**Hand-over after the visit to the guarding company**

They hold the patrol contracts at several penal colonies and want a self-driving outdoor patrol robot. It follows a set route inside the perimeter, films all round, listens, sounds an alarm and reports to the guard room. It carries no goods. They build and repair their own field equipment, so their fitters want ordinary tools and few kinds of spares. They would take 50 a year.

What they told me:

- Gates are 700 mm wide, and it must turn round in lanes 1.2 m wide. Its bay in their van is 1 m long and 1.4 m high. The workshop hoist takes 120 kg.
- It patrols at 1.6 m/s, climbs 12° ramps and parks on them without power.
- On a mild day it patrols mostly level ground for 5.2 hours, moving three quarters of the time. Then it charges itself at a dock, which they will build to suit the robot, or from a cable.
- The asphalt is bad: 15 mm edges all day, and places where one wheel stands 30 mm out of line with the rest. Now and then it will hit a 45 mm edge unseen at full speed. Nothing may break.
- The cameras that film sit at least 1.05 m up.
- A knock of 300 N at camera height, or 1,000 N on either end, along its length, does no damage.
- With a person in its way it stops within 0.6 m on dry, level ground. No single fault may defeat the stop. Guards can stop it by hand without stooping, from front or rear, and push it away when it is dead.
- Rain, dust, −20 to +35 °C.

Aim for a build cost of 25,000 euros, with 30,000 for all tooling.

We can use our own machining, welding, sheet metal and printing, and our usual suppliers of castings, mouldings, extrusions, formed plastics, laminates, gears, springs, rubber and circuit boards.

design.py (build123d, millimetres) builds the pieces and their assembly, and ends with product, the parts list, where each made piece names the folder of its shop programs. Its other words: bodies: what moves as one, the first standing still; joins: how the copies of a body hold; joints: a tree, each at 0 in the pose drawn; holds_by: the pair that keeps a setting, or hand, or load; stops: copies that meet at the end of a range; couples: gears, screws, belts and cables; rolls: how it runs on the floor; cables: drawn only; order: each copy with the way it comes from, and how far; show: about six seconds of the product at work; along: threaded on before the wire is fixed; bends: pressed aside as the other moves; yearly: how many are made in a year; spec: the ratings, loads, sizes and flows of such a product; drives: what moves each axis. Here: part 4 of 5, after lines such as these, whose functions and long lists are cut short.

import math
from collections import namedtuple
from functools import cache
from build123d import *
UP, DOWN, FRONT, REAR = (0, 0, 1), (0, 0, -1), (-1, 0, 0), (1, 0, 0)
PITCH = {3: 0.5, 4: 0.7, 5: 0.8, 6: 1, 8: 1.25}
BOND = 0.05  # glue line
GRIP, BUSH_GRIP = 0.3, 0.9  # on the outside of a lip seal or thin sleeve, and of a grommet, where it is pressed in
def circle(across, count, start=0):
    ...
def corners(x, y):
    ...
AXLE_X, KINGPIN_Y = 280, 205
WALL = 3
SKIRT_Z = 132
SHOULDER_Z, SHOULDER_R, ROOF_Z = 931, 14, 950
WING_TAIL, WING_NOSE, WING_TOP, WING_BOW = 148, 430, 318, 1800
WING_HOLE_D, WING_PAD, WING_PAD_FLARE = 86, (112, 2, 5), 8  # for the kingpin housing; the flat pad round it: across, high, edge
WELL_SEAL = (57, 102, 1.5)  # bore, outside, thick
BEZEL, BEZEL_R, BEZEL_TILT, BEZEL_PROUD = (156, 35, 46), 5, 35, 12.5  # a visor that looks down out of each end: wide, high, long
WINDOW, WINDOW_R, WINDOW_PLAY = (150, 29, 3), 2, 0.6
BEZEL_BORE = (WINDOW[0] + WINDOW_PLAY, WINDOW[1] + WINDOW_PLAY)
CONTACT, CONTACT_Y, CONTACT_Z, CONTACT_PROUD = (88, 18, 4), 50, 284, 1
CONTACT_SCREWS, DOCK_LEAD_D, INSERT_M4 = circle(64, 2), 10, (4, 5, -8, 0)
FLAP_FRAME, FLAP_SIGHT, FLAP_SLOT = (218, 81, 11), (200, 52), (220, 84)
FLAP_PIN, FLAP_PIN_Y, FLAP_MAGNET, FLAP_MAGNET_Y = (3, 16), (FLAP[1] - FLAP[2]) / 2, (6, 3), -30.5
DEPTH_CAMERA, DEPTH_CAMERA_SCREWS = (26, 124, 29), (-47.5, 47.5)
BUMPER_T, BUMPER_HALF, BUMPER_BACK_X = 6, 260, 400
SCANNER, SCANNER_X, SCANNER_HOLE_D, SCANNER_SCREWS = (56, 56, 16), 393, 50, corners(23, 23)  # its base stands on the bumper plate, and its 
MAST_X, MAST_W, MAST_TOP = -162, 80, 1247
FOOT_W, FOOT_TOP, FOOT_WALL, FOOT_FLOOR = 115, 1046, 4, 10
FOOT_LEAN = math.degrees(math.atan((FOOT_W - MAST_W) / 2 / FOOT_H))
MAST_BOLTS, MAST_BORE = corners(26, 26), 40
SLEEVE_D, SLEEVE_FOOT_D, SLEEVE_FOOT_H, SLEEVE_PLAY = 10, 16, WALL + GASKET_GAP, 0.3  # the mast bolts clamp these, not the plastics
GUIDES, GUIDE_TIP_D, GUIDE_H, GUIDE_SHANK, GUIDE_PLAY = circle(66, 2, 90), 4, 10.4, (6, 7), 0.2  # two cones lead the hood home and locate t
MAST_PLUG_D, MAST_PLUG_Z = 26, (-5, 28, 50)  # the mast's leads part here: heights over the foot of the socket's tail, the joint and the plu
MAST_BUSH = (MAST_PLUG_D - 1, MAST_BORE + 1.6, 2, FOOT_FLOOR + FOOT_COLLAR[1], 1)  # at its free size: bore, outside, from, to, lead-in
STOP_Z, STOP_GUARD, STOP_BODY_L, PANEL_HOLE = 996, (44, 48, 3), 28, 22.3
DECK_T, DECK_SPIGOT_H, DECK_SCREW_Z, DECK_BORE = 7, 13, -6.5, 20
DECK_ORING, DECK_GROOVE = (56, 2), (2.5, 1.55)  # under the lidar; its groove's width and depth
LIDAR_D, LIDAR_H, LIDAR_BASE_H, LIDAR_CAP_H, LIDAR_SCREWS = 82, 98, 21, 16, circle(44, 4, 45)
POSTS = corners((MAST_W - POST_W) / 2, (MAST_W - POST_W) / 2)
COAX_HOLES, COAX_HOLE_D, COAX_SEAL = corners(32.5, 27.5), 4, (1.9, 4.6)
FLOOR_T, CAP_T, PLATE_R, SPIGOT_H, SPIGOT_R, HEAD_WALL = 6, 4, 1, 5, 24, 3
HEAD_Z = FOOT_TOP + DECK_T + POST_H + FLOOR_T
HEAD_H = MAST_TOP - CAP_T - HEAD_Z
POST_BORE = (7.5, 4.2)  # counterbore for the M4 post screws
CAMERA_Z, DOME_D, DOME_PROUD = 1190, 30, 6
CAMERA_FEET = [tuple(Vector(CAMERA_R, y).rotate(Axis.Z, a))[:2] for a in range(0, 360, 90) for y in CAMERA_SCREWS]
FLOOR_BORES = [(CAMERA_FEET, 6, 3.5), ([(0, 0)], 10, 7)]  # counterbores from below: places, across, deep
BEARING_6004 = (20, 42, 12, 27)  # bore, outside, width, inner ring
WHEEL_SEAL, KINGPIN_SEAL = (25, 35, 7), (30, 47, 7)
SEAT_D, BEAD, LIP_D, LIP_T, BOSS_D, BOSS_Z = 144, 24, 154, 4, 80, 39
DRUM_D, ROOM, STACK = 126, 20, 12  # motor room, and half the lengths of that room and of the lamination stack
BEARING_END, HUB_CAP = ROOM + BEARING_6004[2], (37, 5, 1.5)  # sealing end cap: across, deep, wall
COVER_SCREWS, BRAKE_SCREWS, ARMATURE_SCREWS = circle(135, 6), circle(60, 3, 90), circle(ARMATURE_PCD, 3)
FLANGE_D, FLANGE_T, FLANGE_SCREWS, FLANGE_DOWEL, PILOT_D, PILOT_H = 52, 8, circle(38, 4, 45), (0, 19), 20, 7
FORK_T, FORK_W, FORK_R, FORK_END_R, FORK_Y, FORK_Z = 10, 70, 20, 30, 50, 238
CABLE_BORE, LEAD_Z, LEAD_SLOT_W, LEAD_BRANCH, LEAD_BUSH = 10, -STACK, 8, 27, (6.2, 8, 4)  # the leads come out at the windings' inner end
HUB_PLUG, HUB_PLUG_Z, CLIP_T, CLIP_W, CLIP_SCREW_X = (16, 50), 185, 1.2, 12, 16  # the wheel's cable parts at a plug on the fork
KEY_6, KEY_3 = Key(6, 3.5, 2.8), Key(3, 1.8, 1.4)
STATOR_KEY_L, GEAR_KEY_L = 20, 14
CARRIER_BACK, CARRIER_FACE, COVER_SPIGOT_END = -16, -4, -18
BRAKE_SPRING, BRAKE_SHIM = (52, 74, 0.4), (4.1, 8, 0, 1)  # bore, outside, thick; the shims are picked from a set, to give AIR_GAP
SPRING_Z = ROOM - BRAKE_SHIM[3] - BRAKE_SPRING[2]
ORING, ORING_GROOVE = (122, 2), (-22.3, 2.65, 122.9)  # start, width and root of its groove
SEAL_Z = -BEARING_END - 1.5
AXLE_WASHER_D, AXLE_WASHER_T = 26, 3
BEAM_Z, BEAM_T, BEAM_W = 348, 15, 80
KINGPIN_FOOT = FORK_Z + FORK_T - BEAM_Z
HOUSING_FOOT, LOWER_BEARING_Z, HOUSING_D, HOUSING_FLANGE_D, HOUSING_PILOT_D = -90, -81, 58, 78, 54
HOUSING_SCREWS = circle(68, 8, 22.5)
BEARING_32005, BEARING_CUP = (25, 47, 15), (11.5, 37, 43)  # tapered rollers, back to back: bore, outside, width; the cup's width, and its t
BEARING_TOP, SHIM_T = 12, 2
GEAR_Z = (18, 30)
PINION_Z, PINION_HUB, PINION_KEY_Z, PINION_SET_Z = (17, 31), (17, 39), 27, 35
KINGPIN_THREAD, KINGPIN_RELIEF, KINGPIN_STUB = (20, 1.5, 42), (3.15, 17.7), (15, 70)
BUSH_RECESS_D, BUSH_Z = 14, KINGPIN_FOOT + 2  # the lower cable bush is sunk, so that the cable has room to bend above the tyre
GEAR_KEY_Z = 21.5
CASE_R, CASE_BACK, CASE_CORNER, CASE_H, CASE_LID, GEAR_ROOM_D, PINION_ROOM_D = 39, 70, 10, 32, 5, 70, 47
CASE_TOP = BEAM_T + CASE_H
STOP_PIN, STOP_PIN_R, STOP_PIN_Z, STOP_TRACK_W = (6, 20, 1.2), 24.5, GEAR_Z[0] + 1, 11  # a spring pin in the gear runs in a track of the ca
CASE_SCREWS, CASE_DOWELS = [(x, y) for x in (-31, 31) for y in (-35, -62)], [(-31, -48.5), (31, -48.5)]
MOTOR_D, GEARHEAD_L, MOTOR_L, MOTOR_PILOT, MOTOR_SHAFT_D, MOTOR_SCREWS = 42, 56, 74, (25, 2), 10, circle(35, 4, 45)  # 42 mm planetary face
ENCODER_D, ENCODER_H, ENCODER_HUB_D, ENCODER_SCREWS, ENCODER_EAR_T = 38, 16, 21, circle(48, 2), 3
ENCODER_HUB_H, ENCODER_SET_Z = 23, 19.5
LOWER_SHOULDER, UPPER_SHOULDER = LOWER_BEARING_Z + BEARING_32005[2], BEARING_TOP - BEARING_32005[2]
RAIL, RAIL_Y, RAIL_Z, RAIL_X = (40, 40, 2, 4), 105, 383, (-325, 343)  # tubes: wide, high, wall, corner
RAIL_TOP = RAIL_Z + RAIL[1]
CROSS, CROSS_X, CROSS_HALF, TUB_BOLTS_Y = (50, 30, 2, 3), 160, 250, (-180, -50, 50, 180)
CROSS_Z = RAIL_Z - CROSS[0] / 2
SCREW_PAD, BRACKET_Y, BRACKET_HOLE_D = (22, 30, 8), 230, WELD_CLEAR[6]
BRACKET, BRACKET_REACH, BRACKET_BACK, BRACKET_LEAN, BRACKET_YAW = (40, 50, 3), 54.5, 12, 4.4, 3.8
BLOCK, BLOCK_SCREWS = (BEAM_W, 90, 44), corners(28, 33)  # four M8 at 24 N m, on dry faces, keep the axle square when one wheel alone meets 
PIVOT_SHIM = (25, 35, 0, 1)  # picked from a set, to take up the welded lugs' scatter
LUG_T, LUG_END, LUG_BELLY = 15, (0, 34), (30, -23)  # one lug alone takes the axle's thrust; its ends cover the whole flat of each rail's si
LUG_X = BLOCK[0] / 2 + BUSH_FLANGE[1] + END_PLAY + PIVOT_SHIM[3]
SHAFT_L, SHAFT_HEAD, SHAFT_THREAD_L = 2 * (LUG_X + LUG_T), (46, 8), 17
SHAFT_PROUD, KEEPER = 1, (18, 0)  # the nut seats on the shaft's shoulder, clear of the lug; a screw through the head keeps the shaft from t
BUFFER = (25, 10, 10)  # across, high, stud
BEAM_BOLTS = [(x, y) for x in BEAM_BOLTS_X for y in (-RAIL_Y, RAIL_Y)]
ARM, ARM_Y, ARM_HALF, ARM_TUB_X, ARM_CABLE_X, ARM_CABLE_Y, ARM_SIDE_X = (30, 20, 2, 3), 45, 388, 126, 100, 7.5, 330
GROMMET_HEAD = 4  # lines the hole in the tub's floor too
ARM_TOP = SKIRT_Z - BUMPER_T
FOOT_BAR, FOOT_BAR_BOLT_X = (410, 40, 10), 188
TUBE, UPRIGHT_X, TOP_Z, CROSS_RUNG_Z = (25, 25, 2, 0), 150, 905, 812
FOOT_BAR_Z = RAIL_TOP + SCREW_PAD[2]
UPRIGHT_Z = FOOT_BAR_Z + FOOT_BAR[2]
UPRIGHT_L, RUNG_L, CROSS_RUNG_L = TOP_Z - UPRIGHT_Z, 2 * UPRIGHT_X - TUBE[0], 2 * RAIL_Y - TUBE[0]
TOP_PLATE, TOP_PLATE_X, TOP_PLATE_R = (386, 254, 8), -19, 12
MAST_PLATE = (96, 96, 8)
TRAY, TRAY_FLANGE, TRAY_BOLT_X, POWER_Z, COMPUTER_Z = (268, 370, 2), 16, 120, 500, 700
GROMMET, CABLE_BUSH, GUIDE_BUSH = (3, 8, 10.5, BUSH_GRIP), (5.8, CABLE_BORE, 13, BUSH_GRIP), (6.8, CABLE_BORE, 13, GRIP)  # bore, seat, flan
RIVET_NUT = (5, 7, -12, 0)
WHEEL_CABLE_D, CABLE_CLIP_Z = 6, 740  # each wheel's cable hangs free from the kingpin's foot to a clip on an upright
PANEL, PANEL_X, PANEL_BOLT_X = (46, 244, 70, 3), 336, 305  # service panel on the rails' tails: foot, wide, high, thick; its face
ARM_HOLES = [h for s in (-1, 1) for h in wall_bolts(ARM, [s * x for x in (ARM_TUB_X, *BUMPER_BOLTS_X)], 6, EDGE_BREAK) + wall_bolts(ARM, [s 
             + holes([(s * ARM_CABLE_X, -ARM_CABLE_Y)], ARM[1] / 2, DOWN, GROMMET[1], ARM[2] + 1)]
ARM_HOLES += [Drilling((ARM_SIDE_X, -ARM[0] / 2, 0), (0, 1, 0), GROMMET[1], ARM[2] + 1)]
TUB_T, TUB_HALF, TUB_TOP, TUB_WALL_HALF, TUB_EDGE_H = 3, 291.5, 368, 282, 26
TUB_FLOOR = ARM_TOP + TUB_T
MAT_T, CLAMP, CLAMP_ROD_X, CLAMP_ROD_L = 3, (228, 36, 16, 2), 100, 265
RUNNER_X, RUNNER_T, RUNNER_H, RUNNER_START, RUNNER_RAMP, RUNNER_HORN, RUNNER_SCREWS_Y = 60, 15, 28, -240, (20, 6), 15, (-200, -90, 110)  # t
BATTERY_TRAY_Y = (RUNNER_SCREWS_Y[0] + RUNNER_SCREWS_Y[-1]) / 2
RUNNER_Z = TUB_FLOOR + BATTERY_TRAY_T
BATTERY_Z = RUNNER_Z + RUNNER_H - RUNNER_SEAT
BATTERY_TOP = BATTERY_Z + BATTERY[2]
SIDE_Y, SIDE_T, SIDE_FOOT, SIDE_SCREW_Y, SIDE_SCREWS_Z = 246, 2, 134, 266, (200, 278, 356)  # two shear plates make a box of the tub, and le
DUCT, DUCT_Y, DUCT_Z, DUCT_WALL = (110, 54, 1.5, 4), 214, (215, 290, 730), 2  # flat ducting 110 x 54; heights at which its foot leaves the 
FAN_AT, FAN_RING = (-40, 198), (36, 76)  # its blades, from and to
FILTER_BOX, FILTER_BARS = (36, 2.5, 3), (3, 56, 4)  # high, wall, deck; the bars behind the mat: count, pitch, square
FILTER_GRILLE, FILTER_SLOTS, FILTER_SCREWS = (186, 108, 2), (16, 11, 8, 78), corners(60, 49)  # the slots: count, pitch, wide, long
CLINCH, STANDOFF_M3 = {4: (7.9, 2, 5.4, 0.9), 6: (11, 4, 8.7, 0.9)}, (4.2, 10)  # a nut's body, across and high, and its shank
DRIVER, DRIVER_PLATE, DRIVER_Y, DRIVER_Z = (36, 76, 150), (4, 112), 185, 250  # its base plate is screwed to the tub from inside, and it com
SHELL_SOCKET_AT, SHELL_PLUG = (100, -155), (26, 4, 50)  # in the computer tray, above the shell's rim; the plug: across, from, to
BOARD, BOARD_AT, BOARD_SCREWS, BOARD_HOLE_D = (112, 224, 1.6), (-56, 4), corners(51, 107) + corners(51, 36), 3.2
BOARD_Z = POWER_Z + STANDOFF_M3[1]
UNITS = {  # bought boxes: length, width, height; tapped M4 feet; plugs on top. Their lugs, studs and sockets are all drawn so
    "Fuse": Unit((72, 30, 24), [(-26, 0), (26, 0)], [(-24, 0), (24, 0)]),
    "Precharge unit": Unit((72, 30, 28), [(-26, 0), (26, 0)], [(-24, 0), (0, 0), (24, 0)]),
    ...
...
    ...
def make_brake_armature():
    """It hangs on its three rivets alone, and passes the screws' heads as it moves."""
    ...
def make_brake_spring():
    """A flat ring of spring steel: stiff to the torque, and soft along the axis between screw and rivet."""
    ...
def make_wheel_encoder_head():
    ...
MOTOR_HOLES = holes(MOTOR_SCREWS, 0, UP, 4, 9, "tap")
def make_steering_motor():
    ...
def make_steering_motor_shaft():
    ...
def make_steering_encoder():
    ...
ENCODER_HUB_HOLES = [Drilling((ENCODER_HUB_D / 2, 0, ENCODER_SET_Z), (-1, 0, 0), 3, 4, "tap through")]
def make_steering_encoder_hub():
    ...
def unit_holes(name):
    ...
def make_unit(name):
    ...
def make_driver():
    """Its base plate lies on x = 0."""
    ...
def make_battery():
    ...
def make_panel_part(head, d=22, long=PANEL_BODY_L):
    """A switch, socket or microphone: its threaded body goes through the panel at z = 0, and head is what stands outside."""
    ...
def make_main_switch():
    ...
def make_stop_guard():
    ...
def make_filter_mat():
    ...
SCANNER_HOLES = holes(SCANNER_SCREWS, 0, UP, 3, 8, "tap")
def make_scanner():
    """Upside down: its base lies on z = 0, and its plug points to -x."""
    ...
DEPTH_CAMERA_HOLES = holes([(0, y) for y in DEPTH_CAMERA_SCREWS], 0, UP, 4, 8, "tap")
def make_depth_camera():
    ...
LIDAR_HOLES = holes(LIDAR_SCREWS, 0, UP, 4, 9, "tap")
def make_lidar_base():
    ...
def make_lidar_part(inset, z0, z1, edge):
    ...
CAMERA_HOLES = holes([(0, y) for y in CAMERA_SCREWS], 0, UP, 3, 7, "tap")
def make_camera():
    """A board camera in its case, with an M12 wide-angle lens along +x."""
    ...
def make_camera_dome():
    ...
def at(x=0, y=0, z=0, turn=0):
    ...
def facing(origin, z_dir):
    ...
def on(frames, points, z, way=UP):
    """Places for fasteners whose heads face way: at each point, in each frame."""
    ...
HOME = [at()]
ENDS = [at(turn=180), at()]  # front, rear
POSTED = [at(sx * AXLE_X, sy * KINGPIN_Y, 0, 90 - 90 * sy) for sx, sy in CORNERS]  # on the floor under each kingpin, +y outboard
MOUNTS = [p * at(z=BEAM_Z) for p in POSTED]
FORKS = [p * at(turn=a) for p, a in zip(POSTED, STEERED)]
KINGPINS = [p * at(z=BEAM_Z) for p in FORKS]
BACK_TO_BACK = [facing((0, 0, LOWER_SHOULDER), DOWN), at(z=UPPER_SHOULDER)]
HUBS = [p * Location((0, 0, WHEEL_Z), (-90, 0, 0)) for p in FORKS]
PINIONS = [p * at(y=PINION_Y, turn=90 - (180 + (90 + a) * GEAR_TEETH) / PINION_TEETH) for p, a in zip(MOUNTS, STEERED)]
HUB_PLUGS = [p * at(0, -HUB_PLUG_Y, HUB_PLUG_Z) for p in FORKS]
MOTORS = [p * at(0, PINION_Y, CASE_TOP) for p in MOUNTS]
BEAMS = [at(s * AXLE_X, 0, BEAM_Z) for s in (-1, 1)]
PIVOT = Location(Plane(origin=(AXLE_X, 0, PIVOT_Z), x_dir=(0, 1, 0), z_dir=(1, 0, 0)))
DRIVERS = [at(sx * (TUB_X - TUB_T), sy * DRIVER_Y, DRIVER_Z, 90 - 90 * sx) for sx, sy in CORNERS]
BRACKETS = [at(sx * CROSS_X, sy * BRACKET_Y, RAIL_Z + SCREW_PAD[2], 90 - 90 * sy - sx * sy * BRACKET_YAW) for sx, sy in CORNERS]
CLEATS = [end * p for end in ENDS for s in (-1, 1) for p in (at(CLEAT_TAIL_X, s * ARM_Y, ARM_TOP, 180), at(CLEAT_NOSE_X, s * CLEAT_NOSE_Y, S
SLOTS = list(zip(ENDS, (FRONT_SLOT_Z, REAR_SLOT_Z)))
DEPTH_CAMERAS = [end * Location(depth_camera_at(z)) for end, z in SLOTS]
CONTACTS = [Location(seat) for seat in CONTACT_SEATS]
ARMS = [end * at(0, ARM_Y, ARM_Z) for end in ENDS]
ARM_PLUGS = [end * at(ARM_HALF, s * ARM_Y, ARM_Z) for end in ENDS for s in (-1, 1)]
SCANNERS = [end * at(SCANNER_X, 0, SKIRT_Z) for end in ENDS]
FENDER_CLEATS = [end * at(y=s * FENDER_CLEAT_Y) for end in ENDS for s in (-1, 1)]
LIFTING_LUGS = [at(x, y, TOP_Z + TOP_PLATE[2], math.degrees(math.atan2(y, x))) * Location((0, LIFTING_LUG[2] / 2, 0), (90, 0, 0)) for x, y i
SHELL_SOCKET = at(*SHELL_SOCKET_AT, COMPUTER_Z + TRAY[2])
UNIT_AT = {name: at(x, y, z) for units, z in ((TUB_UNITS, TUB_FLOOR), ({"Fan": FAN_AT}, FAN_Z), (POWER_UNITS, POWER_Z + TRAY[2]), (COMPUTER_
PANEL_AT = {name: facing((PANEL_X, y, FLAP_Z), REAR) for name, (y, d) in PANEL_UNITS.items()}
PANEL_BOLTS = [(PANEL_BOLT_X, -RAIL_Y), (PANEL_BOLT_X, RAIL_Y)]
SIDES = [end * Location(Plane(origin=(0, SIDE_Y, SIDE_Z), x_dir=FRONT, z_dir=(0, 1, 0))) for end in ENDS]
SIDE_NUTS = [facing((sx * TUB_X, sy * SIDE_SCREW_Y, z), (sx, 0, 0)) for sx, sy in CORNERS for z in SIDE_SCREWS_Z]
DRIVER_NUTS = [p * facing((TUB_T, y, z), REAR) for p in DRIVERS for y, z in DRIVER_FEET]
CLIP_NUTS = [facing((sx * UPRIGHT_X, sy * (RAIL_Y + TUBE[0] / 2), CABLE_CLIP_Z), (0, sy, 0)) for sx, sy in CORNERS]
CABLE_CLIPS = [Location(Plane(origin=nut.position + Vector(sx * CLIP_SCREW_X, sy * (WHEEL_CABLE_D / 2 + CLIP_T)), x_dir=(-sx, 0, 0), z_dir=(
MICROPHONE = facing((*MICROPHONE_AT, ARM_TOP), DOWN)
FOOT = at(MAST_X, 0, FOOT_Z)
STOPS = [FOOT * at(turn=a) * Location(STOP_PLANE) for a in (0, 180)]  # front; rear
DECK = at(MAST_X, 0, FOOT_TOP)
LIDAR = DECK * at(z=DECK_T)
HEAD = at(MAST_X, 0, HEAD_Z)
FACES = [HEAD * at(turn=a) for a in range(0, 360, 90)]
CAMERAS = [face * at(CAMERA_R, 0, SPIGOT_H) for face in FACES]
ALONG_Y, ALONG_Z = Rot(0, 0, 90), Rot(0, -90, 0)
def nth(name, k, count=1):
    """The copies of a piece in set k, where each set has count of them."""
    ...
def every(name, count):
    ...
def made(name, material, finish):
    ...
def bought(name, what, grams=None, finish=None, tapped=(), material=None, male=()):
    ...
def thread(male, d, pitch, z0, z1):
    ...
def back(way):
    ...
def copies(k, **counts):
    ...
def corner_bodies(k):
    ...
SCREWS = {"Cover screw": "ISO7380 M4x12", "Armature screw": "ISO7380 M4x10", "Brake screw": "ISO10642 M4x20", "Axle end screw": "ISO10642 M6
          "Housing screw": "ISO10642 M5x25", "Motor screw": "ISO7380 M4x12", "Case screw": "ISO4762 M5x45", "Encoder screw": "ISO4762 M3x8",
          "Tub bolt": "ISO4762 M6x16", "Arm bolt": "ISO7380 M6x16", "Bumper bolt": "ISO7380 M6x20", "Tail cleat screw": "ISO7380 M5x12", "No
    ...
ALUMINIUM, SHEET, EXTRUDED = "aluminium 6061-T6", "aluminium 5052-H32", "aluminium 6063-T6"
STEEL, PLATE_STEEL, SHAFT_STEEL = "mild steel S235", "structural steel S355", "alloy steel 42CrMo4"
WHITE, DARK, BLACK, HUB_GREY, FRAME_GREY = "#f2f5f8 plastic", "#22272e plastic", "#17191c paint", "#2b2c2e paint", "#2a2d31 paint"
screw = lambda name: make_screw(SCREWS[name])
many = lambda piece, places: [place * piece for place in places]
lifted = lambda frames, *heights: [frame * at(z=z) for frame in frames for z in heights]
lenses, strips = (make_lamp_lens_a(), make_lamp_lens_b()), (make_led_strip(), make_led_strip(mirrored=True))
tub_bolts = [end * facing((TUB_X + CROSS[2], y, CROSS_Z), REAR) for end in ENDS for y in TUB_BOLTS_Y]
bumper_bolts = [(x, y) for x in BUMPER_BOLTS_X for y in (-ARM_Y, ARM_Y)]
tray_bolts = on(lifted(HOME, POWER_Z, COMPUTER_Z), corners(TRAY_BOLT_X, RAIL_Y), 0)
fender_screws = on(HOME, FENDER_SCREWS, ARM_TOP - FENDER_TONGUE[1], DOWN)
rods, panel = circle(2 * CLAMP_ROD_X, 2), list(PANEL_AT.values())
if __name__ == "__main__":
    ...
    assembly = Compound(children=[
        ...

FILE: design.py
        *many(make_well_seal(), lifted(POSTED, WING_TOP + WING_PAD[1] - WALL - BOND - WELL_SEAL[2])),  # Well seal
        *many(make_flank_seal(), ENDS),  # Flank seal
        *many(make_cleat(), CLEATS),  # Cleat
        *many(make_ring(5, 6, -10, 0), [p * facing((0, 0, 0), DOWN) for p in CLEATS]),  # Cleat insert
        *many(screw("Tail cleat screw"), on(CLEATS[::2], [(0, 0)], -ARM[2], DOWN)),  # Tail cleat screw
        *many(screw("Nose cleat screw"), on(CLEATS[1::2], [(0, 0)], -BUMPER_T, DOWN)),  # Nose cleat screw
        *many(make_fender_cleat(), FENDER_CLEATS),  # Fender cleat
        *many(make_ring(*WASHERS[4]), fender_screws),  # Fender washer
        *many(screw("Fender screw"), lifted(fender_screws, WASHERS[4][3])),  # Fender screw
        *many(lenses[0], ENDS),  # Lamp lens A
        *many(lenses[1], ENDS),  # Lamp lens B
        *many(strips[0], ENDS),  # LED strip A
        *many(strips[1], ENDS),  # LED strip B
        ENDS[0] * make_front_bezel(),  # Front bezel-1
        ENDS[1] * make_rear_bezel(),  # Rear bezel-1
        *many(make_window(), [end * Location(sight_plane(z).offset(-WINDOW[2])) for end, z in SLOTS]),  # Window
        *many(make_depth_camera(), DEPTH_CAMERAS),  # Depth camera

        *many(screw("Depth camera screw"), on(DEPTH_CAMERAS, [(0, y) for y in DEPTH_CAMERA_SCREWS], (BEZEL_BORE[1] - BEZEL[1]) / 2, DOWN)),  # Depth camera screw
        at() * make_dock_block(),  # Dock block-1
        *many(make_ring(*INSERT_M4), on(CONTACTS, CONTACT_SCREWS, 0)),  # Contact insert
        *many(make_dock_contact(), CONTACTS),  # Dock contact
        *many(screw("Contact screw"), on(CONTACTS, CONTACT_SCREWS, CONTACT[2])),  # Contact screw
        at() * make_flap_frame(),  # Flap frame-1
        Location(FLAP_SEAT) * make_service_flap(),  # Service flap-1
        *many(make_pin(FLAP_PIN[0], 0, FLAP_PIN[1]), [facing(p, way) for p, way in flap_pins(FLAP_SEAT, FLAP_FRAME[0] / 2)]),  # Flap pin
        *many(make_pin(FLAP_MAGNET[0], 0, FLAP_MAGNET[1]), [Location(FLAP_SEAT) * at(0, FLAP_MAGNET_Y, z) for z in (-FLAP_MAGNET[1], 0)]),  # Flap magnet
        *many(make_shell_bracket(), BRACKETS),  # Shell bracket
        *many(make_ring(*WASHERS[6]), lifted(BRACKETS, BRACKET[2])),  # Shell washer
        *many(screw("Shell screw"), lifted(BRACKETS, BRACKET[2] + WASHERS[6][3])),  # Shell screw
        *many(make_bumper_plate(), lifted(ENDS, ARM_TOP)),  # Bumper plate
        *many(make_switching_edge(), lifted(ENDS, ARM_TOP)),  # Switching edge
        *many(screw("Bumper bolt"), on(ENDS, bumper_bolts, ARM_TOP - ARM[2], DOWN)),  # Bumper bolt
        *many(make_nut(6), on(ENDS, bumper_bolts, SKIRT_Z)),  # Bumper nut
        *many(make_bumper_arm(), ARMS),  # Bumper arm
        *many(make_grommet(*GROMMET, 3, GROMMET_HEAD), [arm * facing(h.at, back(h.along)) for arm in ARMS for h in ARM_HOLES if h.d == GROMMET[1]]),  # Grommet
        *many(make_arm_plug(), ARM_PLUGS),  # Arm plug
        *many(make_scanner(), SCANNERS),  # Scanner
        *many(screw("Scanner screw"), on(SCANNERS, SCANNER_SCREWS, -BUMPER_T, DOWN)),  # Scanner screw
        *many(screw("Arm bolt"), on(HOME, corners(ARM_TUB_X, ARM_Y), ARM_TOP - ARM[2], DOWN)),  # Arm bolt
        *many(make_ring(*WASHERS[6]), on(HOME, corners(ARM_TUB_X, ARM_Y), TUB_FLOOR)),  # Arm washer
        *many(make_nut(6), on(HOME, corners(ARM_TUB_X, ARM_Y), TUB_FLOOR + WASHERS[6][3])),  # Arm nut
        at(MAST_X, 0, ROOF_Z) * make_mast_gasket(),  # Mast gasket-1
        FOOT * make_mast_foot(),  # Mast foot-1
        *many(make_mast_sleeve(), on([FOOT], MAST_BOLTS, 0)),  # Mast sleeve
        *many(make_ring(*SEALING_WASHER), on([FOOT], MAST_BOLTS, FOOT_FLOOR)),  # Mast washer
        *many(screw("Mast bolt"), on([FOOT], MAST_BOLTS, FOOT_FLOOR + SEALING_WASHER[3])),  # Mast bolt
        *many(make_mast_guide(), on([FOOT], GUIDES, -SLEEVE_FOOT_H)),  # Mast guide
        FOOT * make_ring(*MAST_BUSH),  # Mast bush-1
        FOOT * make_pin(MAST_PLUG_D, *MAST_PLUG_Z[:2]),  # Mast socket-1
        FOOT * make_pin(MAST_PLUG_D, *MAST_PLUG_Z[1:]),  # Mast plug-1
        STOPS[0] * make_stop_guard(),  # Stop guard-1
        STOPS[0] * at(z=STOP_GUARD[2]) * make_panel_part([(12, 0), (12, 2, 1), (9, 2), (9, 6, 2)], long=STOP_BODY_L),  # Mast stop button-1
        STOPS[1] * make_panel_part([(13, 0), (13, 6), (15, 6), (15, 14, 4)], long=STOP_BODY_L),  # Rear stop button-1
        *many(make_nut(22), on(STOPS, [(0, 0)], -FOOT_WALL * math.cos(math.radians(FOOT_LEAN)), DOWN) + on(panel[:3], [(0, 0)], -PANEL[3], DOWN) + on([SHELL_SOCKET], [(0, 0)], -TRAY[2], DOWN)),  # Panel nut
        DECK * make_lidar_deck(),  # Lidar deck-1
        *many(screw("Deck screw"), [DECK * facing((DECK_SCREW_SEAT * x, DECK_SCREW_SEAT * y, DECK_SCREW_Z), (x, y, 0)) for x, y in circle(2, 4)]),  # Deck screw
        LIDAR * at(z=-DECK_GROOVE[1] / 2) * make_o_ring(*DECK_ORING),  # Deck O-ring-1
        *many(make_ring(*COAX_SEAL, 0, DECK_T), on([DECK], COAX_HOLES, 0)),  # Coax seal
        LIDAR * make_lidar_base(),  # Lidar base-1
        LIDAR * make_lidar_part(0.5, LIDAR_BASE_H, LIDAR_H - LIDAR_CAP_H, 0.2),  # Lidar window-1
        LIDAR * make_lidar_part(0, LIDAR_H - LIDAR_CAP_H, LIDAR_H, 1.5),  # Lidar cap-1
        *many(screw("Lidar screw"), on([DECK], LIDAR_SCREWS, -DECK_SPIGOT_H, DOWN)),  # Lidar screw
        *many(make_mast_post(), [LIDAR * at(x, y) for x, y in POSTS]),  # Mast post
        *many(screw("Lower post screw"), on([DECK], POSTS, POST_BORE[1], DOWN)),  # Lower post screw
        *many(screw("Upper post screw"), on([HEAD], POSTS, -POST_BORE[1])),  # Upper post screw
        HEAD * make_head_floor(),  # Head floor-1
        *many(make_camera(), CAMERAS),  # Camera
        *many(screw("Camera screw"), on([HEAD], CAMERA_FEET, FLOOR_BORES[0][2] - FLOOR_T, DOWN)),  # Camera screw
        HEAD * make_head_tube(),  # Head tube-1
        *many(make_camera_dome(), [face * facing((MAST_W / 2, 0, CAMERA_Z - HEAD_Z), (1, 0, 0)) for face in FACES]),  # Camera dome
        HEAD * at(z=HEAD_H) * make_head_cap(),  # Head cap-1
        HEAD * facing((0, 0, FLOOR_BORES[1][2] - FLOOR_T), DOWN) * screw("Cap screw"),  # Cap screw-1
        *many(make_tyre(), HUBS),  # Tyre
        *many(make_rim(), HUBS),  # Rim
        *many(make_hub_cover(), HUBS),  # Hub cover
        *many(screw("Cover screw"), on(HUBS, COVER_SCREWS, -BEAD - LIP_T, DOWN)),  # Cover screw
        *many(make_o_ring(*ORING), lifted(HUBS, ORING_GROOVE[0] + ORING_GROOVE[1] / 2)),  # Cover O-ring
        *many(make_lip_seal(*WHEEL_SEAL), lifted(HUBS, SEAL_Z - WHEEL_SEAL[2])),  # Wheel seal
        *many(make_inner_ring(BEARING_6004), lifted(HUBS, -BEARING_END, ROOM)),  # Wheel bearing inner
        *many(make_outer_ring(BEARING_6004), lifted(HUBS, -BEARING_END, ROOM)),  # Wheel bearing outer
        *many(make_wheel_rotor(), HUBS),  # Wheel rotor
        *many(make_wheel_stator(), HUBS),  # Wheel stator
        *many(make_stator_carrier(), HUBS),  # Stator carrier
        *many(make_key(STATOR_KEY_L, KEY_6.wide), [p * at(BEARING_6004[0] / 2 - KEY_6.seat) for p in HUBS]),  # Stator key
        *many(make_brake_magnet(), HUBS),  # Brake magnet
        *many(screw("Brake screw"), on(HUBS, BRAKE_SCREWS, CARRIER_BACK, DOWN)),  # Brake screw
        *many(make_brake_armature(), HUBS),  # Brake armature
        *many(make_brake_spring(), HUBS),  # Brake spring
        *many(make_ring(*BRAKE_SHIM), on(HUBS, ARMATURE_SCREWS, ROOM, DOWN)),  # Brake shim
        *many(screw("Armature screw"), on(HUBS, ARMATURE_SCREWS, SPRING_Z, DOWN)),  # Armature screw
        *many(make_hub_cap(), lifted(HUBS, BOSS_Z)),  # Hub cap
        *many(make_ring(50, 60, -ROOM, 1.4 - ROOM), HUBS),  # Wheel encoder ring
        *many(make_wheel_encoder_head(), HUBS),  # Wheel encoder head
        *many(make_axle(), HUBS),  # Axle
        *many(make_axle_washer(), lifted(HUBS, BEARING_END)),  # Axle washer
        *many(screw("Axle end screw"), lifted(HUBS, BEARING_END + AXLE_WASHER_T)),  # Axle end screw
        *many(screw("Axle screw"), on(HUBS, FLANGE_SCREWS, -FORK_Y - FORK_T, DOWN)),  # Axle screw
        *many(make_fork(), FORKS),  # Fork
        *many(make_pin(5, 0, 14), [p for pin, hub in zip(KINGPINS, HUBS) for p in (pin * at(*FLANGE_DOWEL, KINGPIN_FOOT - 7), hub * at(*FLANGE_DOWEL, -FORK_Y - 7))]),  # Flange dowel
        *many(screw("Kingpin screw"), on(FORKS, FLANGE_SCREWS, FORK_Z, DOWN)),  # Kingpin screw
        *many(make_kingpin(), KINGPINS),  # Kingpin
        *many(make_grommet(*CABLE_BUSH, 8), [p for pin, hub in zip(KINGPINS, HUBS) for p in (*on([pin], [(0, 0)], BUSH_Z, DOWN), *on([hub], [(0, 0)], -FORK_Y - PILOT_H, DOWN))]),  # Cable bush
        *many(make_grommet(*GUIDE_BUSH, 8), lifted(KINGPINS, KINGPIN_STUB[1])),  # Guide bush
        *many(make_ring(LEAD_BUSH[0], LEAD_BUSH[1] + GRIP, 0, LEAD_BUSH[2]), [p * facing((0, -CABLE_BORE / 2, LEAD_Z), (0, -1, 0)) for p in HUBS]),  # Lead bush
        *many(make_pin(HUB_PLUG[0], -HUB_PLUG[1] / 2, HUB_PLUG[1] / 2), HUB_PLUGS),  # Hub plug
        *many(make_clip(HUB_PLUG[0], 4), HUB_PLUGS),  # Plug clip
        *many(screw("Clip screw"), [p * facing((CLIP_SCREW_X, HUB_PLUG[0] / 2 - CLIP_T, 0), (0, -1, 0)) for p in HUB_PLUGS]),  # Clip screw
        *many(make_kingpin_housing(), MOUNTS),  # Kingpin housing
        *many(screw("Housing screw"), on(MOUNTS, HOUSING_SCREWS, BEAM_T)),  # Housing screw
        *many(make_lip_seal(*KINGPIN_SEAL), lifted(MOUNTS, HOUSING_FOOT)),  # Kingpin seal
        *many(make_bearing_cone(), [pin * seat for pin in KINGPINS for seat in BACK_TO_BACK]),  # Kingpin bearing inner
        *many(make_bearing_cup(), [mount * seat for mount in MOUNTS for seat in BACK_TO_BACK]),  # Kingpin bearing outer
        *many(make_bearing_spacer(), lifted(KINGPINS, LOWER_SHOULDER)),  # Bearing spacer
        *many(make_gear_shim(), lifted(KINGPINS, BEARING_TOP)),  # Gear shim
        *many(make_steering_gear(), KINGPINS),  # Steering gear
        *many(make_spring_pin(*STOP_PIN), on(KINGPINS, [(0, STOP_PIN_R)], STOP_PIN_Z)),  # Stop pin
        *many(make_key(GEAR_KEY_L, KEY_6.wide), [p * at(BEARING_32005[0] / 2 - KEY_6.seat, 0, GEAR_KEY_Z) for p in KINGPINS]),  # Gear key
        *many(make_nut(20), lifted(KINGPINS, GEAR_Z[1])),  # Kingpin nut
        *many(make_pinion(), PINIONS),  # Pinion
        *many(make_key(GEAR_KEY_L, KEY_3.wide), [p * at(MOTOR_SHAFT_D / 2 - KEY_3.seat, 0, PINION_KEY_Z) for p in PINIONS]),  # Pinion key
        *many(make_pin(3, -3, 0), [p * facing((0, MOTOR_SHAFT_D / 2 + 3, PINION_SET_Z), (0, 1, 0)) for p in PINIONS]),  # Pinion set screw
        *many(make_steering_motor_shaft(), PINIONS),  # Steering motor shaft
        *many(make_steering_motor(), MOTORS),  # Steering motor
        *many(screw("Motor screw"), on(MOTORS, MOTOR_SCREWS, -CASE_LID, DOWN)),  # Motor screw
        *many(make_gear_case(), MOUNTS),  # Gear case
        *many(make_pin(4, 0, 16), on(MOUNTS, CASE_DOWELS, BEAM_T - 10)),  # Case dowel
        *many(screw("Case screw"), on(MOUNTS, CASE_SCREWS, CASE_TOP)),  # Case screw
        *many(make_steering_encoder(), lifted(MOUNTS, CASE_TOP)),  # Steering encoder
        *many(make_steering_encoder_hub(), lifted(KINGPINS, CASE_TOP)),  # Steering encoder hub
        *many(make_pin(3, -3, 0), [p * facing((KINGPIN_STUB[0] / 2 + 3, 0, CASE_TOP + ENCODER_SET_Z), REAR) for p in KINGPINS]),  # Hub set screw
        *many(screw("Encoder screw"), on(MOUNTS, ENCODER_SCREWS, CASE_TOP + ENCODER_EAR_T)),  # Encoder screw
        *many(make_axle_beam(), BEAMS),  # Axle beam
        *many(screw("Beam bolt"), on(BEAMS[:1], BEAM_BOLTS, 0, DOWN)),  # Beam bolt
        BEAMS[1] * at(z=BEAM_T) * make_pivot_block(),  # Pivot block-1
        *many(screw("Block screw"), on(BEAMS[1:], BLOCK_SCREWS, 0, DOWN)),  # Block screw
        *many(make_buffer(), on(BEAMS[1:], [(0, -RAIL_Y), (0, RAIL_Y)], BEAM_T)),  # Buffer
        *many(make_pivot_bush(), [PIVOT * facing((0, 0, s * BLOCK[0] / 2), (0, 0, s)) for s in (-1, 1)]),  # Pivot bush
        *many(make_ring(*PIVOT_SHIM), lifted([PIVOT], -LUG_X, LUG_X - PIVOT_SHIM[3])),  # Pivot shim
        PIVOT * at(z=-SHAFT_L / 2) * make_pivot_shaft(),  # Pivot shaft-1
        PIVOT * at(*KEEPER, SHAFT_L / 2 + SHAFT_HEAD[1]) * screw("Keeper screw"),  # Keeper screw-1
        PIVOT * at(z=-SHAFT_L / 2 - SHAFT_PROUD - WASHERS[20][3]) * make_ring(*WASHERS[20]),  # Pivot washer-1
        PIVOT * facing((0, 0, -SHAFT_L / 2 - SHAFT_PROUD - WASHERS[20][3]), DOWN) * make_nut(20),  # Pivot nut-1
        *many(make_pivot_lug(), lifted([PIVOT], -LUG_X - LUG_T, LUG_X)),  # Pivot lug
        *many(make_rail(), [at(0, y, RAIL_Z + RAIL[1] / 2) for y in (-RAIL_Y, RAIL_Y)]),  # Rail
        *many(make_cross_member(), [end * Location(Plane(origin=(CROSS_X, 0, CROSS_Z), x_dir=(0, 1, 0), z_dir=FRONT)) for end in ENDS]),  # Cross member
        *many(make_beam_pad(), [BEAMS[0] * at(0, y, BEAM_T) for y in (-RAIL_Y, RAIL_Y)]),  # Beam pad
        *many(make_screw_pad(), [at(x, y, RAIL_Z) for x, y in corners(CROSS_X, BRACKET_Y)] + [at(x, y, RAIL_TOP, 90) for x, y in corners(FOOT_BAR_BOLT_X, RAIL_Y) + PANEL_BOLTS]),  # Screw pad
        at(z=ARM_TOP) * make_tub(),  # Tub-1
        *many(screw("Tub bolt"), tub_bolts),  # Tub bolt
        *many(make_ring(*WASHERS[6]), on(tub_bolts, [(0, 0)], -TUB_T - CROSS[2], DOWN)),  # Tub washer
        *many(make_nut(6), on(tub_bolts, [(0, 0)], -TUB_T - CROSS[2] - WASHERS[6][3], DOWN)),  # Tub nut
        *many(make_clinch_nut(6), on(HOME, rods, ARM_TOP, DOWN) + SIDE_NUTS),  # Clinch nut
        *many(make_clinch_nut(4), DRIVER_NUTS + on(HOME, GRILLE_SCREWS + FENDER_SCREWS, TUB_FLOOR)),  # Small clinch nut
        *many(make_tub_side(), SIDES),  # Tub side
        *many(screw("Side screw"), on(SIDE_NUTS, [(0, 0)], -TUB_T - SIDE_T, DOWN)),  # Side screw
        at(0, BATTERY_TRAY_Y, TUB_FLOOR) * make_battery_tray(),  # Battery tray-1
        *many(make_battery_runner(), [Location(Plane(origin=(s * RUNNER_X - RUNNER_T / 2, 0, RUNNER_Z), x_dir=(0, 1, 0), z_dir=REAR)) for s in (-1, 1)]),  # Battery runner
        *many(screw("Runner screw"), on(HOME, RUNNER_SCREWS, ARM_TOP, DOWN)),  # Runner screw
        at(z=BATTERY_Z) * make_battery(),  # Battery-1
        *many(make_pin(6, -CLAMP_ROD_L, 0), on(HOME, rods, ARM_TOP - CLINCH[6][1] + CLAMP_ROD_L)),  # Clamp rod
        at(z=BATTERY_TOP) * make_battery_mat(),  # Battery mat-1
        at(z=BATTERY_TOP + MAT_T) * make_battery_clamp(),  # Battery clamp-1
        *many(make_nut(6), on(HOME, rods, BATTERY_TOP + MAT_T + CLAMP[3])),  # Clamp nut
        *many(make_driver(), DRIVERS),  # Driver
        *many(screw("Driver screw"), on(DRIVER_NUTS, [(0, 0)], -TUB_T - DRIVER_PLATE[0], DOWN)),  # Driver screw
        at(z=FOOT_BAR_Z) * make_service_panel(),  # Service panel-1
        *many(make_ring(*WASHERS[6]), on(HOME, PANEL_BOLTS, FOOT_BAR_Z + PANEL[3])),  # Panel washer
        *many(screw("Panel bolt"), on(HOME, PANEL_BOLTS, FOOT_BAR_Z + PANEL[3] + WASHERS[6][3])),  # Panel bolt
        PANEL_AT["Main switch"] * make_main_switch(),  # Main switch-1
        PANEL_AT["Charging socket"] * make_panel_part([(16, 0), (16, 4), (14, 4), (14, 16, 2)]),  # Charging socket-1
        PANEL_AT["Brake release"] * make_panel_part([(14, 0), (14, 6, 1), (9, 6), (9, 12, 1)]),  # Brake release-1
        PANEL_AT["Charging fuse"] * make_panel_part([(8, 0), (8, 16, 1)], 12),  # Charging fuse-1
        PANEL_AT["Converter fuse"] * make_panel_part([(8, 0), (8, 16, 1)], 12),  # Converter fuse-1
        *many(make_nut(12), on(panel[3:], [(0, 0)], -PANEL[3], DOWN)),  # Fuse nut
        MICROPHONE * make_panel_part([(9, 0), (9, 4, 1)], 12),  # Microphone-1
        MICROPHONE * facing((0, 0, -TUB_T), DOWN) * make_nut(12),  # Microphone nut-1
        UNIT_AT["Fuse"] * make_unit("Fuse"),  # Fuse-1
        UNIT_AT["Fan"] * make_unit("Fan"),  # Fan-1
        at(*FAN_AT, TUB_FLOOR) * make_filter_box(),  # Filter box-1
        *many(screw("Fan screw"), on([UNIT_AT["Fan"]], UNITS["Fan"].feet, -FILTER_BOX[2], DOWN)),  # Fan screw
        at(*FAN_AT, ARM_TOP) * make_filter_mat(),  # Filter mat-1
        at(*FAN_AT, ARM_TOP - FILTER_GRILLE[2]) * make_filter_grille(),  # Filter grille-1
        *many(screw("Grille screw"), on(HOME, GRILLE_SCREWS, ARM_TOP - FILTER_GRILLE[2], DOWN)),  # Grille screw
        at() * make_duct_foot(),  # Duct foot-1
        at(FAN_AT[0], DUCT_Y, turn=90) * ALONG_Z * make_air_duct(),  # Air duct-1
        *many(make_ring(5, 6, -10, 0), on(SIDES[1:], SIDE_DUCT_HOLES, 0)),  # Duct insert
        *many(screw("Duct screw"), on(SIDES[1:], SIDE_DUCT_HOLES, SIDE_T)),  # Duct screw
        UNIT_AT["Siren"] * make_unit("Siren"),  # Siren-1
        *many(screw("Floor unit screw"), on(HOME, feet_of(TUB_UNITS), ARM_TOP, DOWN)),  # Floor unit screw
        *many(make_foot_bar(), [at(0, y, FOOT_BAR_Z) for y in (-RAIL_Y, RAIL_Y)]),  # Foot bar
        *many(make_ring(*WASHERS[6]), on(HOME, corners(FOOT_BAR_BOLT_X, RAIL_Y), UPRIGHT_Z)),  # Frame washer
        *many(screw("Frame bolt"), on(HOME, corners(FOOT_BAR_BOLT_X, RAIL_Y), UPRIGHT_Z + WASHERS[6][3])),  # Frame bolt
        *many(make_upright(), [at(x, y, UPRIGHT_Z + UPRIGHT_L / 2, math.copysign(90, y)) * ALONG_Z for x, y in corners(UPRIGHT_X, RAIL_Y)]),  # Upright
        *many(make_rung(), [at(0, y, z - TUBE[1] / 2) for z in (POWER_Z, COMPUTER_Z) for y in (-RAIL_Y, RAIL_Y)]),  # Rung
        *many(make_cross_rung(), [at(x, 0, CROSS_RUNG_Z) * ALONG_Y for x in (-UPRIGHT_X, UPRIGHT_X)]),  # Cross rung
        at(z=TOP_Z) * make_top_plate(),  # Top plate-1

        *many(make_lifting_lug(), LIFTING_LUGS),  # Lifting lug
        at(MAST_X, 0, TOP_Z + TOP_PLATE[2]) * ALONG_Z * make_mast_stool(),  # Mast stool-1
        at(MAST_X, 0, ROOF_Z - WALL - MAST_PLATE[2]) * make_mast_plate(),  # Mast plate-1
        UNIT_AT["Antenna"] * make_unit("Antenna"),  # Antenna-1
        *many(screw("Antenna screw"), on(HOME, feet_of(TOP_UNITS), TOP_Z, DOWN)),  # Antenna screw
        at(z=POWER_Z) * make_power_tray(),  # Power tray-1
        at(z=COMPUTER_Z) * make_computer_tray(),  # Computer tray-1
        *many(make_ring(*RIVET_NUT), tray_bolts + CLIP_NUTS),  # Rivet nut
        *many(make_clip(WHEEL_CABLE_D, 5), CABLE_CLIPS),  # Cable clip
        *many(screw("Cable clip screw"), lifted(CLIP_NUTS, 2 * CLIP_T)),  # Cable clip screw
        *many(make_ring(*WASHERS[5]), lifted(tray_bolts, TRAY[2])),  # Tray washer
        *many(screw("Tray bolt"), lifted(tray_bolts, TRAY[2] + WASHERS[5][3])),  # Tray bolt
        UNIT_AT["Precharge unit"] * make_unit("Precharge unit"),  # Precharge unit-1
        UNIT_AT["Brake chopper"] * make_unit("Brake chopper"),  # Brake chopper-1
        UNIT_AT["Brake regulator"] * make_unit("Brake regulator"),  # Brake regulator-1
        UNIT_AT["Charging diodes"] * make_unit("Charging diodes"),  # Charging diodes-1
        UNIT_AT["Converter"] * make_unit("Converter"),  # Converter-1
        UNIT_AT["Contactor"] * make_unit("Contactor"),  # Contactor-1
        UNIT_AT["Bus block"] * make_unit("Bus block"),  # Bus block-1
        *many(screw("Power unit screw"), on(HOME, feet_of(POWER_UNITS), POWER_Z, DOWN)),  # Power unit screw
        *many(make_ring(3, STANDOFF_M3[0], 0, STANDOFF_M3[1]), on(HOME, BOARD_POSTS, POWER_Z)),  # Board standoff
        at(*BOARD_AT, BOARD_Z) * make_safety_board(),  # Safety board-1
        *many(screw("Board screw"), on(HOME, BOARD_POSTS, BOARD_Z + BOARD[2])),  # Board screw
        UNIT_AT["Navigation computer"] * make_unit("Navigation computer"),  # Navigation computer-1
        UNIT_AT["Vision computer"] * make_unit("Vision computer"),  # Vision computer-1
        UNIT_AT["Network switch"] * make_unit("Network switch"),  # Network switch-1
        UNIT_AT["Router"] * make_unit("Router"),  # Router-1
        UNIT_AT["Attitude sensor"] * make_unit("Attitude sensor"),  # Attitude sensor-1
        SHELL_SOCKET * make_panel_part([(14, 0), (14, SHELL_PLUG[1])]),  # Shell socket-1
        SHELL_SOCKET * make_pin(*SHELL_PLUG),  # Shell plug-1
        *many(screw("Computer unit screw"), on(HOME, feet_of(COMPUTER_UNITS), COMPUTER_Z, DOWN)),  # Computer unit screw
    ])

HUB_MOTOR = "frameless outer-rotor brushless hub motor 113 x 24, 24 V 150 W, 8 N m, with Hall sensors"
SERVO = "brushless servo 24 V 60 W 3000 rpm with 49:1 planetary gearbox, 42 mm, 5 N m, 10 mm keyed shaft"
BRAKE, WHEEL_ENCODER = "permanent-magnet holding brake 80 mm, armature on a diaphragm spring, 24 V 18 W, 15 N m, on without power", "magnetic ring encoder 1024 lines"
STEERING_ENCODER, LIDAR_UNIT = "hollow-shaft absolute encoder 14 bit, 15 mm bore", "lidar 16 channels 360 degrees, 12 V 9 W"
MAST_CONNECTOR = "keyed push-pull connector pair 26 mm, 4 coax and 16 signal poles, IP67"
SHELL_CONNECTOR = "keyed bayonet connector pair 22 mm, 2 poles of 25 A and 5 signal poles, IP67"
WHEEL_BEARING = "sealed ball bearing 6004-2RS C3, 20 x 42 x 12, C0 5 kN"
KINGPIN_BEARING = "tapered roller bearing 32005 X, 25 x 47 x 15, C0 32 kN"
PANEL_THREAD, SMALL_THREAD = thread(True, 22, 1.5, 0, -14), thread(True, 12, 1, 0, -14)
PIECES = [
    made("Hood", "ASA", WHITE), made("Brow", "PA12", "#f2f5f8 paint"), made("Lower shell", "ASA", DARK), made("Wing", "ASA", "#2b3038 plastic"), *[made(name, "PA12", "black plastic") for name in ("Cleat", "Hood hook", "Hood heel", "Arm plug", "Duct foot", "Dock block")],
    made("Lamp lens A", "resin", "#ffffff plastic"), made("Lamp lens B", "resin", "#ffffff plastic"), made("Front bezel", "PA12", "#4a515b plastic"), made("Rear bezel", "PA12", "#4a515b plastic"),
    made("Air duct", "PVC", "white plastic"), made("Flap frame", "PA12", DARK), made("Service flap", "PA12", DARK), made("Dock contact", "brass C260", "nickel"),
    made("Window", "acrylic", "#14171c plastic"), made("Shell bracket", SHEET, "aluminium"), made("Bumper plate", PLATE_STEEL, "#4a4e54 paint"), made("Bumper arm", STEEL, FRAME_GREY),
    made("Mast gasket", "foam", "black rubber"),  # closed-cell EPDM sponge
    made("Well seal", "rubber EPDM", "black rubber"), made("Mast sleeve", ALUMINIUM, "aluminium"), made("Mast foot", "PA12", "#23272d paint"), *[made(name, ALUMINIUM, BLACK) for name in ("Lidar deck", "Mast post", "Head floor", "Head cap")], made("Head tube", EXTRUDED, BLACK),
    made("Rim", ALUMINIUM, HUB_GREY), made("Hub cover", ALUMINIUM, HUB_GREY), made("Stator carrier", ALUMINIUM, "aluminium"), made("Axle", SHAFT_STEEL, "zinc steel"), made("Axle washer", "steel C45", "zinc steel"),
    made("Fork", PLATE_STEEL, FRAME_GREY), made("Kingpin", SHAFT_STEEL, "zinc steel"), made("Kingpin housing", ALUMINIUM, HUB_GREY), made("Bearing spacer", "steel C45", "blackened steel"), made("Gear shim", "steel C45", "blackened steel"),
    made("Steering gear", SHAFT_STEEL, "blackened steel"), made("Pinion", SHAFT_STEEL, "blackened steel"), *[made(name, ALUMINIUM, "aluminium") for name in ("Gear case", "Axle beam", "Pivot block", "Foot bar", "Top plate", "Mast plate")],
    made("Pivot bush", "phosphor bronze", "bronze"), made("Pivot shaft", SHAFT_STEEL, "zinc steel"), made("Pivot lug", PLATE_STEEL, FRAME_GREY), made("Rail", PLATE_STEEL, FRAME_GREY), *[made(name, STEEL, FRAME_GREY) for name in ("Cross member", "Beam pad", "Screw pad")],
    *[made(name, EXTRUDED, "aluminium") for name in ("Upright", "Rung", "Cross rung", "Mast stool")], made("Tub", SHEET, FRAME_GREY), *[made(name, SHEET, "aluminium") for name in ("Power tray", "Computer tray", "Battery tray", "Battery clamp")],
    made("Battery mat", "rubber EPDM", "black rubber"), made("Battery runner", "acetal (POM)", "black plastic"), made("Tub side", SHEET, "aluminium"), made("Service panel", SHEET, "aluminium"), made("Mast guide", ALUMINIUM, "aluminium"),
    made("Safety board", "FR4", "green plastic"),  # it gets a conformal coat once it is placed and tested
    made("Filter box", "PA12", "black plastic"), made("Filter grille", SHEET, "aluminium"), made("Lifting lug", ALUMINIUM, "aluminium"), made("Fender cleat", "PA12", "#8b8e92 plastic"),
    *[bought(name, what, finish="blackened steel" if name in ("Deck screw", "Cover screw") else None) for name, what in SCREWS.items()],
    *[bought(name, "ISO7040 M6") for name in ("Bumper nut", "Arm nut", "Tub nut", "Clamp nut")],
    bought("Rivet nut", "flush-head rivet nut M5, 7 mm", 2, "zinc steel", male=thread(False, 5, PITCH[5], RIVET_NUT[2], 0)),  # drawn without the bulge that setting gives it
    bought("Kingpin nut", "ISO4035 M20x1.5"), bought("Pivot nut", "ISO4035 M20x1.5"), bought("Pivot washer", "ISO7089 M20"), bought("Pivot shim", "DIN 988 shim ring 25x35x1", 4, "steel", material="steel DC01"),
    *[bought(name, "ISO7089 M6") for name in ("Shell washer", "Panel washer", "Frame washer", "Tub washer", "Arm washer")], bought("Tray washer", "ISO7089 M5"), bought("Fender washer", "ISO7089 M4"),
    bought("Mast washer", "bonded sealing washer M6 x 16", 2, "steel", material="stainless steel 304"),
    bought("Brake shim", "DIN 988 shim ring 4x8x1", 0.3, "steel", material="steel DC01"), bought("Stop pin", "ISO 8752 slotted spring pin 6x20", 3, "blackened steel", material="spring steel"),
    bought("Flap pin", "ISO2338 3x16"), bought("Flap magnet", "MAGNET 6x3"), bought("Contact insert", "INSERT M4x8"), bought("Duct insert", "INSERT M5x10"),
    bought("Cleat insert", "INSERT M5x10"), bought("Clinch nut", "CLINCH M6"), bought("Small clinch nut", "CLINCH M4"), bought("Board standoff", "STANDOFF M3x10"), bought("Clamp rod", f"ROD M6x{CLAMP_ROD_L}"),
    bought("Flange dowel", "ISO2338 5x14"), bought("Case dowel", "ISO2338 4x16"), bought("Pinion set screw", "ISO4026 M3x3"), bought("Pinion key", "DIN 6885 A parallel key 3x3x14", 1, "steel", material="steel C45"),
    bought("Stator key", "DIN 6885 A parallel key 6x6x20", 5, "steel", material="steel C45"), bought("Gear key", "DIN 6885 A parallel key 6x6x14", 4, "steel", material="steel C45"),
    *[bought(f"Wheel bearing {ring}", WHEEL_BEARING, finish="steel", material="bearing steel 100Cr6") for ring in ("inner", "outer")],
    *[bought(f"Kingpin bearing {ring}", KINGPIN_BEARING, grams, "steel", material="bearing steel 100Cr6") for ring, grams in (("inner", 72), ("outer", 41))],
    bought("Cover O-ring", "ORING 122x2"), bought("Deck O-ring", "ORING 56x2"), bought("Wheel seal", "lip seal DIN 3760 25x35x7", 6, "black rubber", material="rubber NBR"), bought("Kingpin seal", "lip seal DIN 3760 30x47x7", 12, "black rubber", material="rubber NBR"),
    *[bought(name, what, grams, "black rubber", material="rubber EPDM") for name, what, grams in (
        ("Grommet", "slit cable grommet for an 8 mm hole and a 3 mm cable", 0.3), ("Cable bush", "slit sealing grommet for a 10 mm hole and a 6 mm cable", 1), ("Guide bush", "slit open grommet for a 10 mm hole", 1),
        ("Lead bush", "cable bush for an 8 mm hole", 0.2), ("Coax seal", "slit seal for a 4 mm hole and a 2 mm cable", 0.1), ("Mast bush", "slit sealing bush for a 40 mm hole and a 26 mm connector", 14))],
    bought("Hub cap", "sealing end cap 37x5", 6, "#2b2c2e rubber", material="rubber NBR"), bought("Cable clip", "rubber-lined P-clip 6 mm", 4, "zinc steel", material="steel DC01"),
    bought("Mast socket", MAST_CONNECTOR, 45, "black plastic"), bought("Mast plug", MAST_CONNECTOR, 35, "black plastic"),
    bought("Shell socket", SHELL_CONNECTOR, 30, "black plastic", male=PANEL_THREAD), bought("Shell plug", SHELL_CONNECTOR, 35, "black plastic"),
    bought("Flank seal", "self-adhesive closed-cell foam tape 10 x 15", 6, "black rubber", material="foam"), bought("Filter mat", "open-cell air filter foam, class G3, 15 thick, washable", 6, "#3a3d40 rubber", material="foam"),
    bought("Hub plug", "inline hub motor connector pair 16 mm, 3 power and 10 signal poles, IP67", 22, "black plastic"), bought("Plug clip", "rubber-lined P-clip 16 mm", 6, "zinc steel", material="steel DC01"),
    bought("Tyre", "solid tyre 8.5 inch, 216 x 70, block tread", 1250, "#222222 rubber", material="rubber NR"),
    bought("Wheel stator", HUB_MOTOR, 950, "copper"), bought("Wheel rotor", HUB_MOTOR, 440, "steel"), bought("Brake magnet", BRAKE, 520, "blackened steel", BRAKE_HOLES), bought("Brake armature", BRAKE, 90, "steel"),
    {"Brake spring": {"bought": BRAKE, "grams": 7, "finish": "blackened steel", "material": "spring steel", "flexible": True}},
    bought("Wheel encoder ring", WHEEL_ENCODER, 6, "brown plastic"), bought("Wheel encoder head", WHEEL_ENCODER, 3, "green plastic"),
    bought("Steering motor", SERVO, 980, "blackened steel", MOTOR_HOLES), bought("Steering motor shaft", SERVO, 30, "steel"),
    bought("Steering encoder", STEERING_ENCODER, 55, "black plastic"), bought("Steering encoder hub", STEERING_ENCODER, 15, "steel", ENCODER_HUB_HOLES), bought("Hub set screw", "ISO4026 M3x3"),
    bought("Buffer", "rubber buffer 25 x 10 with M6 stud", 14, "black rubber", material="rubber NR", male=thread(True, 6, 1, 0, -BUFFER[2])),
    bought("Switching edge", "safety switching edge 17 x 12, 10 mm overtravel, two channels, normally closed", 90, "#5a5e63 rubber", material="rubber EPDM"),
    bought("Scanner", "2D laser scanner, 12 V 2.5 W, 15 Hz, class 1, open-collector outputs for field clear and ready, IP65", 130, "black plastic", SCANNER_HOLES),
    bought("Depth camera", "stereo depth camera, USB 5 V 3 W", 115, "aluminium", DEPTH_CAMERA_HOLES),
    *[bought(name, f"flexible LED strip 12 V 2 W, white, {hand}", 5, "white plastic") for name, hand in (("LED strip A", "lead at the left"), ("LED strip B", "lead at the right"))],
    bought("Lidar base", LIDAR_UNIT, 330, "aluminium", LIDAR_HOLES), bought("Lidar window", LIDAR_UNIT, 330, "#0c0d10 plastic"), bought("Lidar cap", LIDAR_UNIT, 110, "aluminium"),
    bought("Camera", "wide-angle camera 2 MP, M12 lens, MMCX socket, power over coax 1 W", 45, "black plastic", CAMERA_HOLES), bought("Camera dome", "glass dome port 30 mm", 10, "#aab4bf glass", material="glass"),
    bought("Stop guard", "stop button collar 44 x 48, yellow", 7, "#dfe6b0 plastic"), bought("Mast stop button", "latching stop button 22 mm, low head, 2 NC, IP65", 45, "#5a1512 plastic", male=PANEL_THREAD),
    bought("Rear stop button", "latching mushroom stop button 22 mm, 30 mm head, 2 NC, IP65", 50, "#7a1712 plastic", male=PANEL_THREAD), bought("Main switch", "battery isolator switch 22 mm, 48 V 100 A, IP67", 110, "red plastic", male=PANEL_THREAD),
    bought("Charging socket", "charging socket 22 mm with cap and two interlock contacts, 30 V 15 A, IP67", 45, "black plastic", male=PANEL_THREAD), bought("Panel nut", "panel nut M22 x 1.5", 6, "steel", male=thread(False, 22, 1.5, 0, NUTS[22][2])),
    bought("Brake release", "key switch 22 mm, 2 NO and 2 NC, 30 V 6 A, IP65", 55, "steel", male=PANEL_THREAD),
    *[bought(name, f"panel fuse holder M12 with fuse 32 V {amps} A, IP67", 15, "black plastic", male=SMALL_THREAD) for name, amps in (("Charging fuse", 20), ("Converter fuse", 15))],
    bought("Microphone", "panel microphone M12, IP67", 18, "black plastic", male=SMALL_THREAD), *[bought(name, "panel nut M12 x 1", 2, "steel", male=thread(False, 12, 1, 0, NUTS[12][2])) for name in ("Microphone nut", "Fuse nut")],
    bought("Battery", "LiFePO4 battery 25.6 V 80 Ah with protection board, one-way charging port, thermistor, heater film and straps, IP65", 18000, "#1d3f73 plastic"),
    bought("Driver", "two-channel brushless servo driver 24 V, 2 x 10 A, 20 A peak, CAN, two safe-torque-off inputs, IP65", 620, "blackened steel"),
    *[bought(name, what, grams, finish, unit_holes(name)) for name, what, grams, finish in (
        ("Fuse", "fuse holder with MIDI fuse 32 V 60 A", 70, "black plastic"), ("Precharge unit", "precharge relay with 10 ohm resistor, coil 12 V", 60, "grey plastic"),
        ("Brake chopper", "shunt regulator with braking resistor, 30 V threshold, 20 A peak", 220, "aluminium"),
        ("Brake regulator", "buck-boost DC converter, 18 to 36 V to 24 V within 2%, 100 W, current limited, two diode inputs", 280, "aluminium"),
        ("Charging diodes", "dual ideal diode module with common output, 40 V 20 A", 70, "aluminium"),
        ("Fan", "fan 80 x 38 mm 12 V 5 W, 28 l/s, 100 Pa, IP55", 170, "black plastic"), ("Siren", "siren and speaker 12 V 15 W, IP65", 260, "black plastic"),
        ("Converter", "DC converter 24 V to 12 V, 240 W, five outputs with self-resetting fuses", 750, "aluminium"), ("Contactor", "DC contactor 100 A with mirror contact, coil 12 V 4 W", 380, "grey plastic"),
        ("Bus block", "distribution block 100 A, four outlets with self-resetting 20 A fuses, with junctions for CAN, torque-off and brake lines", 320, "black plastic"), ("Attitude sensor", "inertial attitude sensor, USB 5 V", 50, "orange plastic"),
        ("Navigation computer", "fanless industrial computer 12 V 45 W", 2100, "blackened steel"), ("Vision computer", "vision computer 12 V 30 W, four coax camera inputs", 950, "aluminium"),
        ("Network switch", "gigabit switch 12 V 4 W, five ports, one powered", 260, "grey plastic"), ("Router", "LTE, Wi-Fi and GNSS router 12 V 7 W", 380, "blue plastic"), ("Antenna", "LTE, Wi-Fi and GNSS puck antenna", 160, "black plastic"))],
]
TURN_R = 800
SPIN, INNER, OUTER = [math.degrees(math.atan(AXLE_X / reach)) for reach in (KINGPIN_Y, TURN_R - KINGPIN_Y, TURN_R + KINGPIN_Y)]  # on the spot, and round a bend

product = {
    "name": "Patrol robot",
    "yearly": 50,
    "pieces": {name: piece for entry in PIECES for name, piece in entry.items()},
    "bodies": {
        "chassis": ["Rail-1"],
        "flap": ["Service flap-1", "Flap magnet-2"],
        "rocker": ["Axle beam-2", "Pivot block-1", *every("Block screw", 4), *every("Buffer", 2), *every("Pivot bush", 2)]
        + [c for k in (2, 3) for c in copies(k, Kingpin_housing=1, Housing_screw=len(HOUSING_SCREWS), Kingpin_seal=1, Kingpin_bearing_outer=2, Gear_case=1, Case_dowel=2, Case_screw=4, Steering_motor=1, Motor_screw=4, Steering_encoder=1, Encoder_screw=2)],
        **{name: body for k in range(4) for name, body in corner_bodies(k).items()},
    },
    "joins": [
        # MIG fillet welds in the steel base frame, TIG in the aluminium upper frame
        *[[rail, other, "weld"] for rail in every("Rail", 2) for other in every("Cross member", 2) + every("Pivot lug", 2)],
        *[[f"Beam pad-{k}", f"Rail-{k}", "weld"] for k in (1, 2)], *[[f"Screw pad-{k + 1}", f"Cross member-{k // 2 + 1}", "weld"] for k in range(4)],
        *[[f"Screw pad-{k + 5}", f"Rail-{k % 2 + 1}", "weld"] for k in range(6)],
        *[[f"Upright-{k + 1}", other, "weld"] for k in range(4) for other in (f"Foot bar-{k % 2 + 1}", f"Rung-{k % 2 + 1}", f"Rung-{k % 2 + 3}", f"Cross rung-{k // 2 + 1}", "Top plate-1")],
        ["Mast stool-1", "Top plate-1", "weld"], ["Mast stool-1", "Mast plate-1", "weld"], *[[lug, "Top plate-1", "weld"] for lug in every("Lifting lug", 4)],
        # methacrylate adhesive on the formed panels, contact adhesive on rubber, polyurethane sealant at lenses, windows, arm plugs, the filter box and in the mast
        ["Hood hook-1", "Hood-1", "glue"], ["Hood heel-1", "Hood-1", "glue"], ["Head cap-1", "Head tube-1", "glue"], *[[sleeve, "Mast foot-1", "glue"] for sleeve in every("Mast sleeve", 4)],
        *[[seal, f"Wing-{k + 1}", "glue"] for k in range(2) for seal in nth("Well seal", k, 2)], *[[tape, "Tub-1", "glue"] for tape in every("Flank seal", 2)],
        ["Brow-1", "Hood-1", "glue"], ["Air duct-1", "Duct foot-1", "glue"], ["Battery mat-1", "Battery clamp-1", "glue"], *[[cleat, f"Wing-{k + 1}", "glue"] for k in range(2) for cleat in nth("Cleat", k, 4) + nth("Fender cleat", k, 2)],
        *[[piece, "Lower shell-1", "glue"] for piece in every("Shell bracket", 4) + every("Lamp lens A", 2) + every("Lamp lens B", 2) + ["Front bezel-1", "Rear bezel-1", "Dock block-1", "Flap frame-1"]],
        *[[piece, "Flap frame-1", "glue"] for piece in every("Flap pin", 2) + ["Flap magnet-1"]], ["Flap magnet-2", "Service flap-1", "glue"],
        *[[f"LED strip {hand}-{k}", f"Lamp lens {hand}-{k}", "glue"] for hand in "AB" for k in (1, 2)], ["Window-1", "Front bezel-1", "glue"], ["Window-2", "Rear bezel-1", "glue"],
        *[[f"Switching edge-{k}", f"Bumper plate-{k}", "glue"] for k in (1, 2)], *[[f"Arm plug-{k + 1}", f"Bumper arm-{arm}", "glue"] for k, arm in enumerate((2, 1, 1, 2))], ["Filter box-1", "Tub-1", "glue"],
        *[[dome, "Head tube-1", "glue"] for dome in every("Camera dome", 4)],
        *[[grommet, f"Bumper arm-{k + 1}", "press"] for k in range(2) for grommet in nth("Grommet", k, 3)], *[[nut, "Tub-1", "press"] for nut in every("Clinch nut", 2 + len(SIDE_NUTS)) + every("Small clinch nut", 24)],
        *[[f"Cleat insert-{k}", f"Cleat-{k}", "press"] for k in range(1, 9)],  # all inserts are knurled, and melted in hot
        *[[insert, "Dock block-1", "press"] for insert in every("Contact insert", 4)], *[[insert, "Duct foot-1", "press"] for insert in every("Duct insert", 2)],
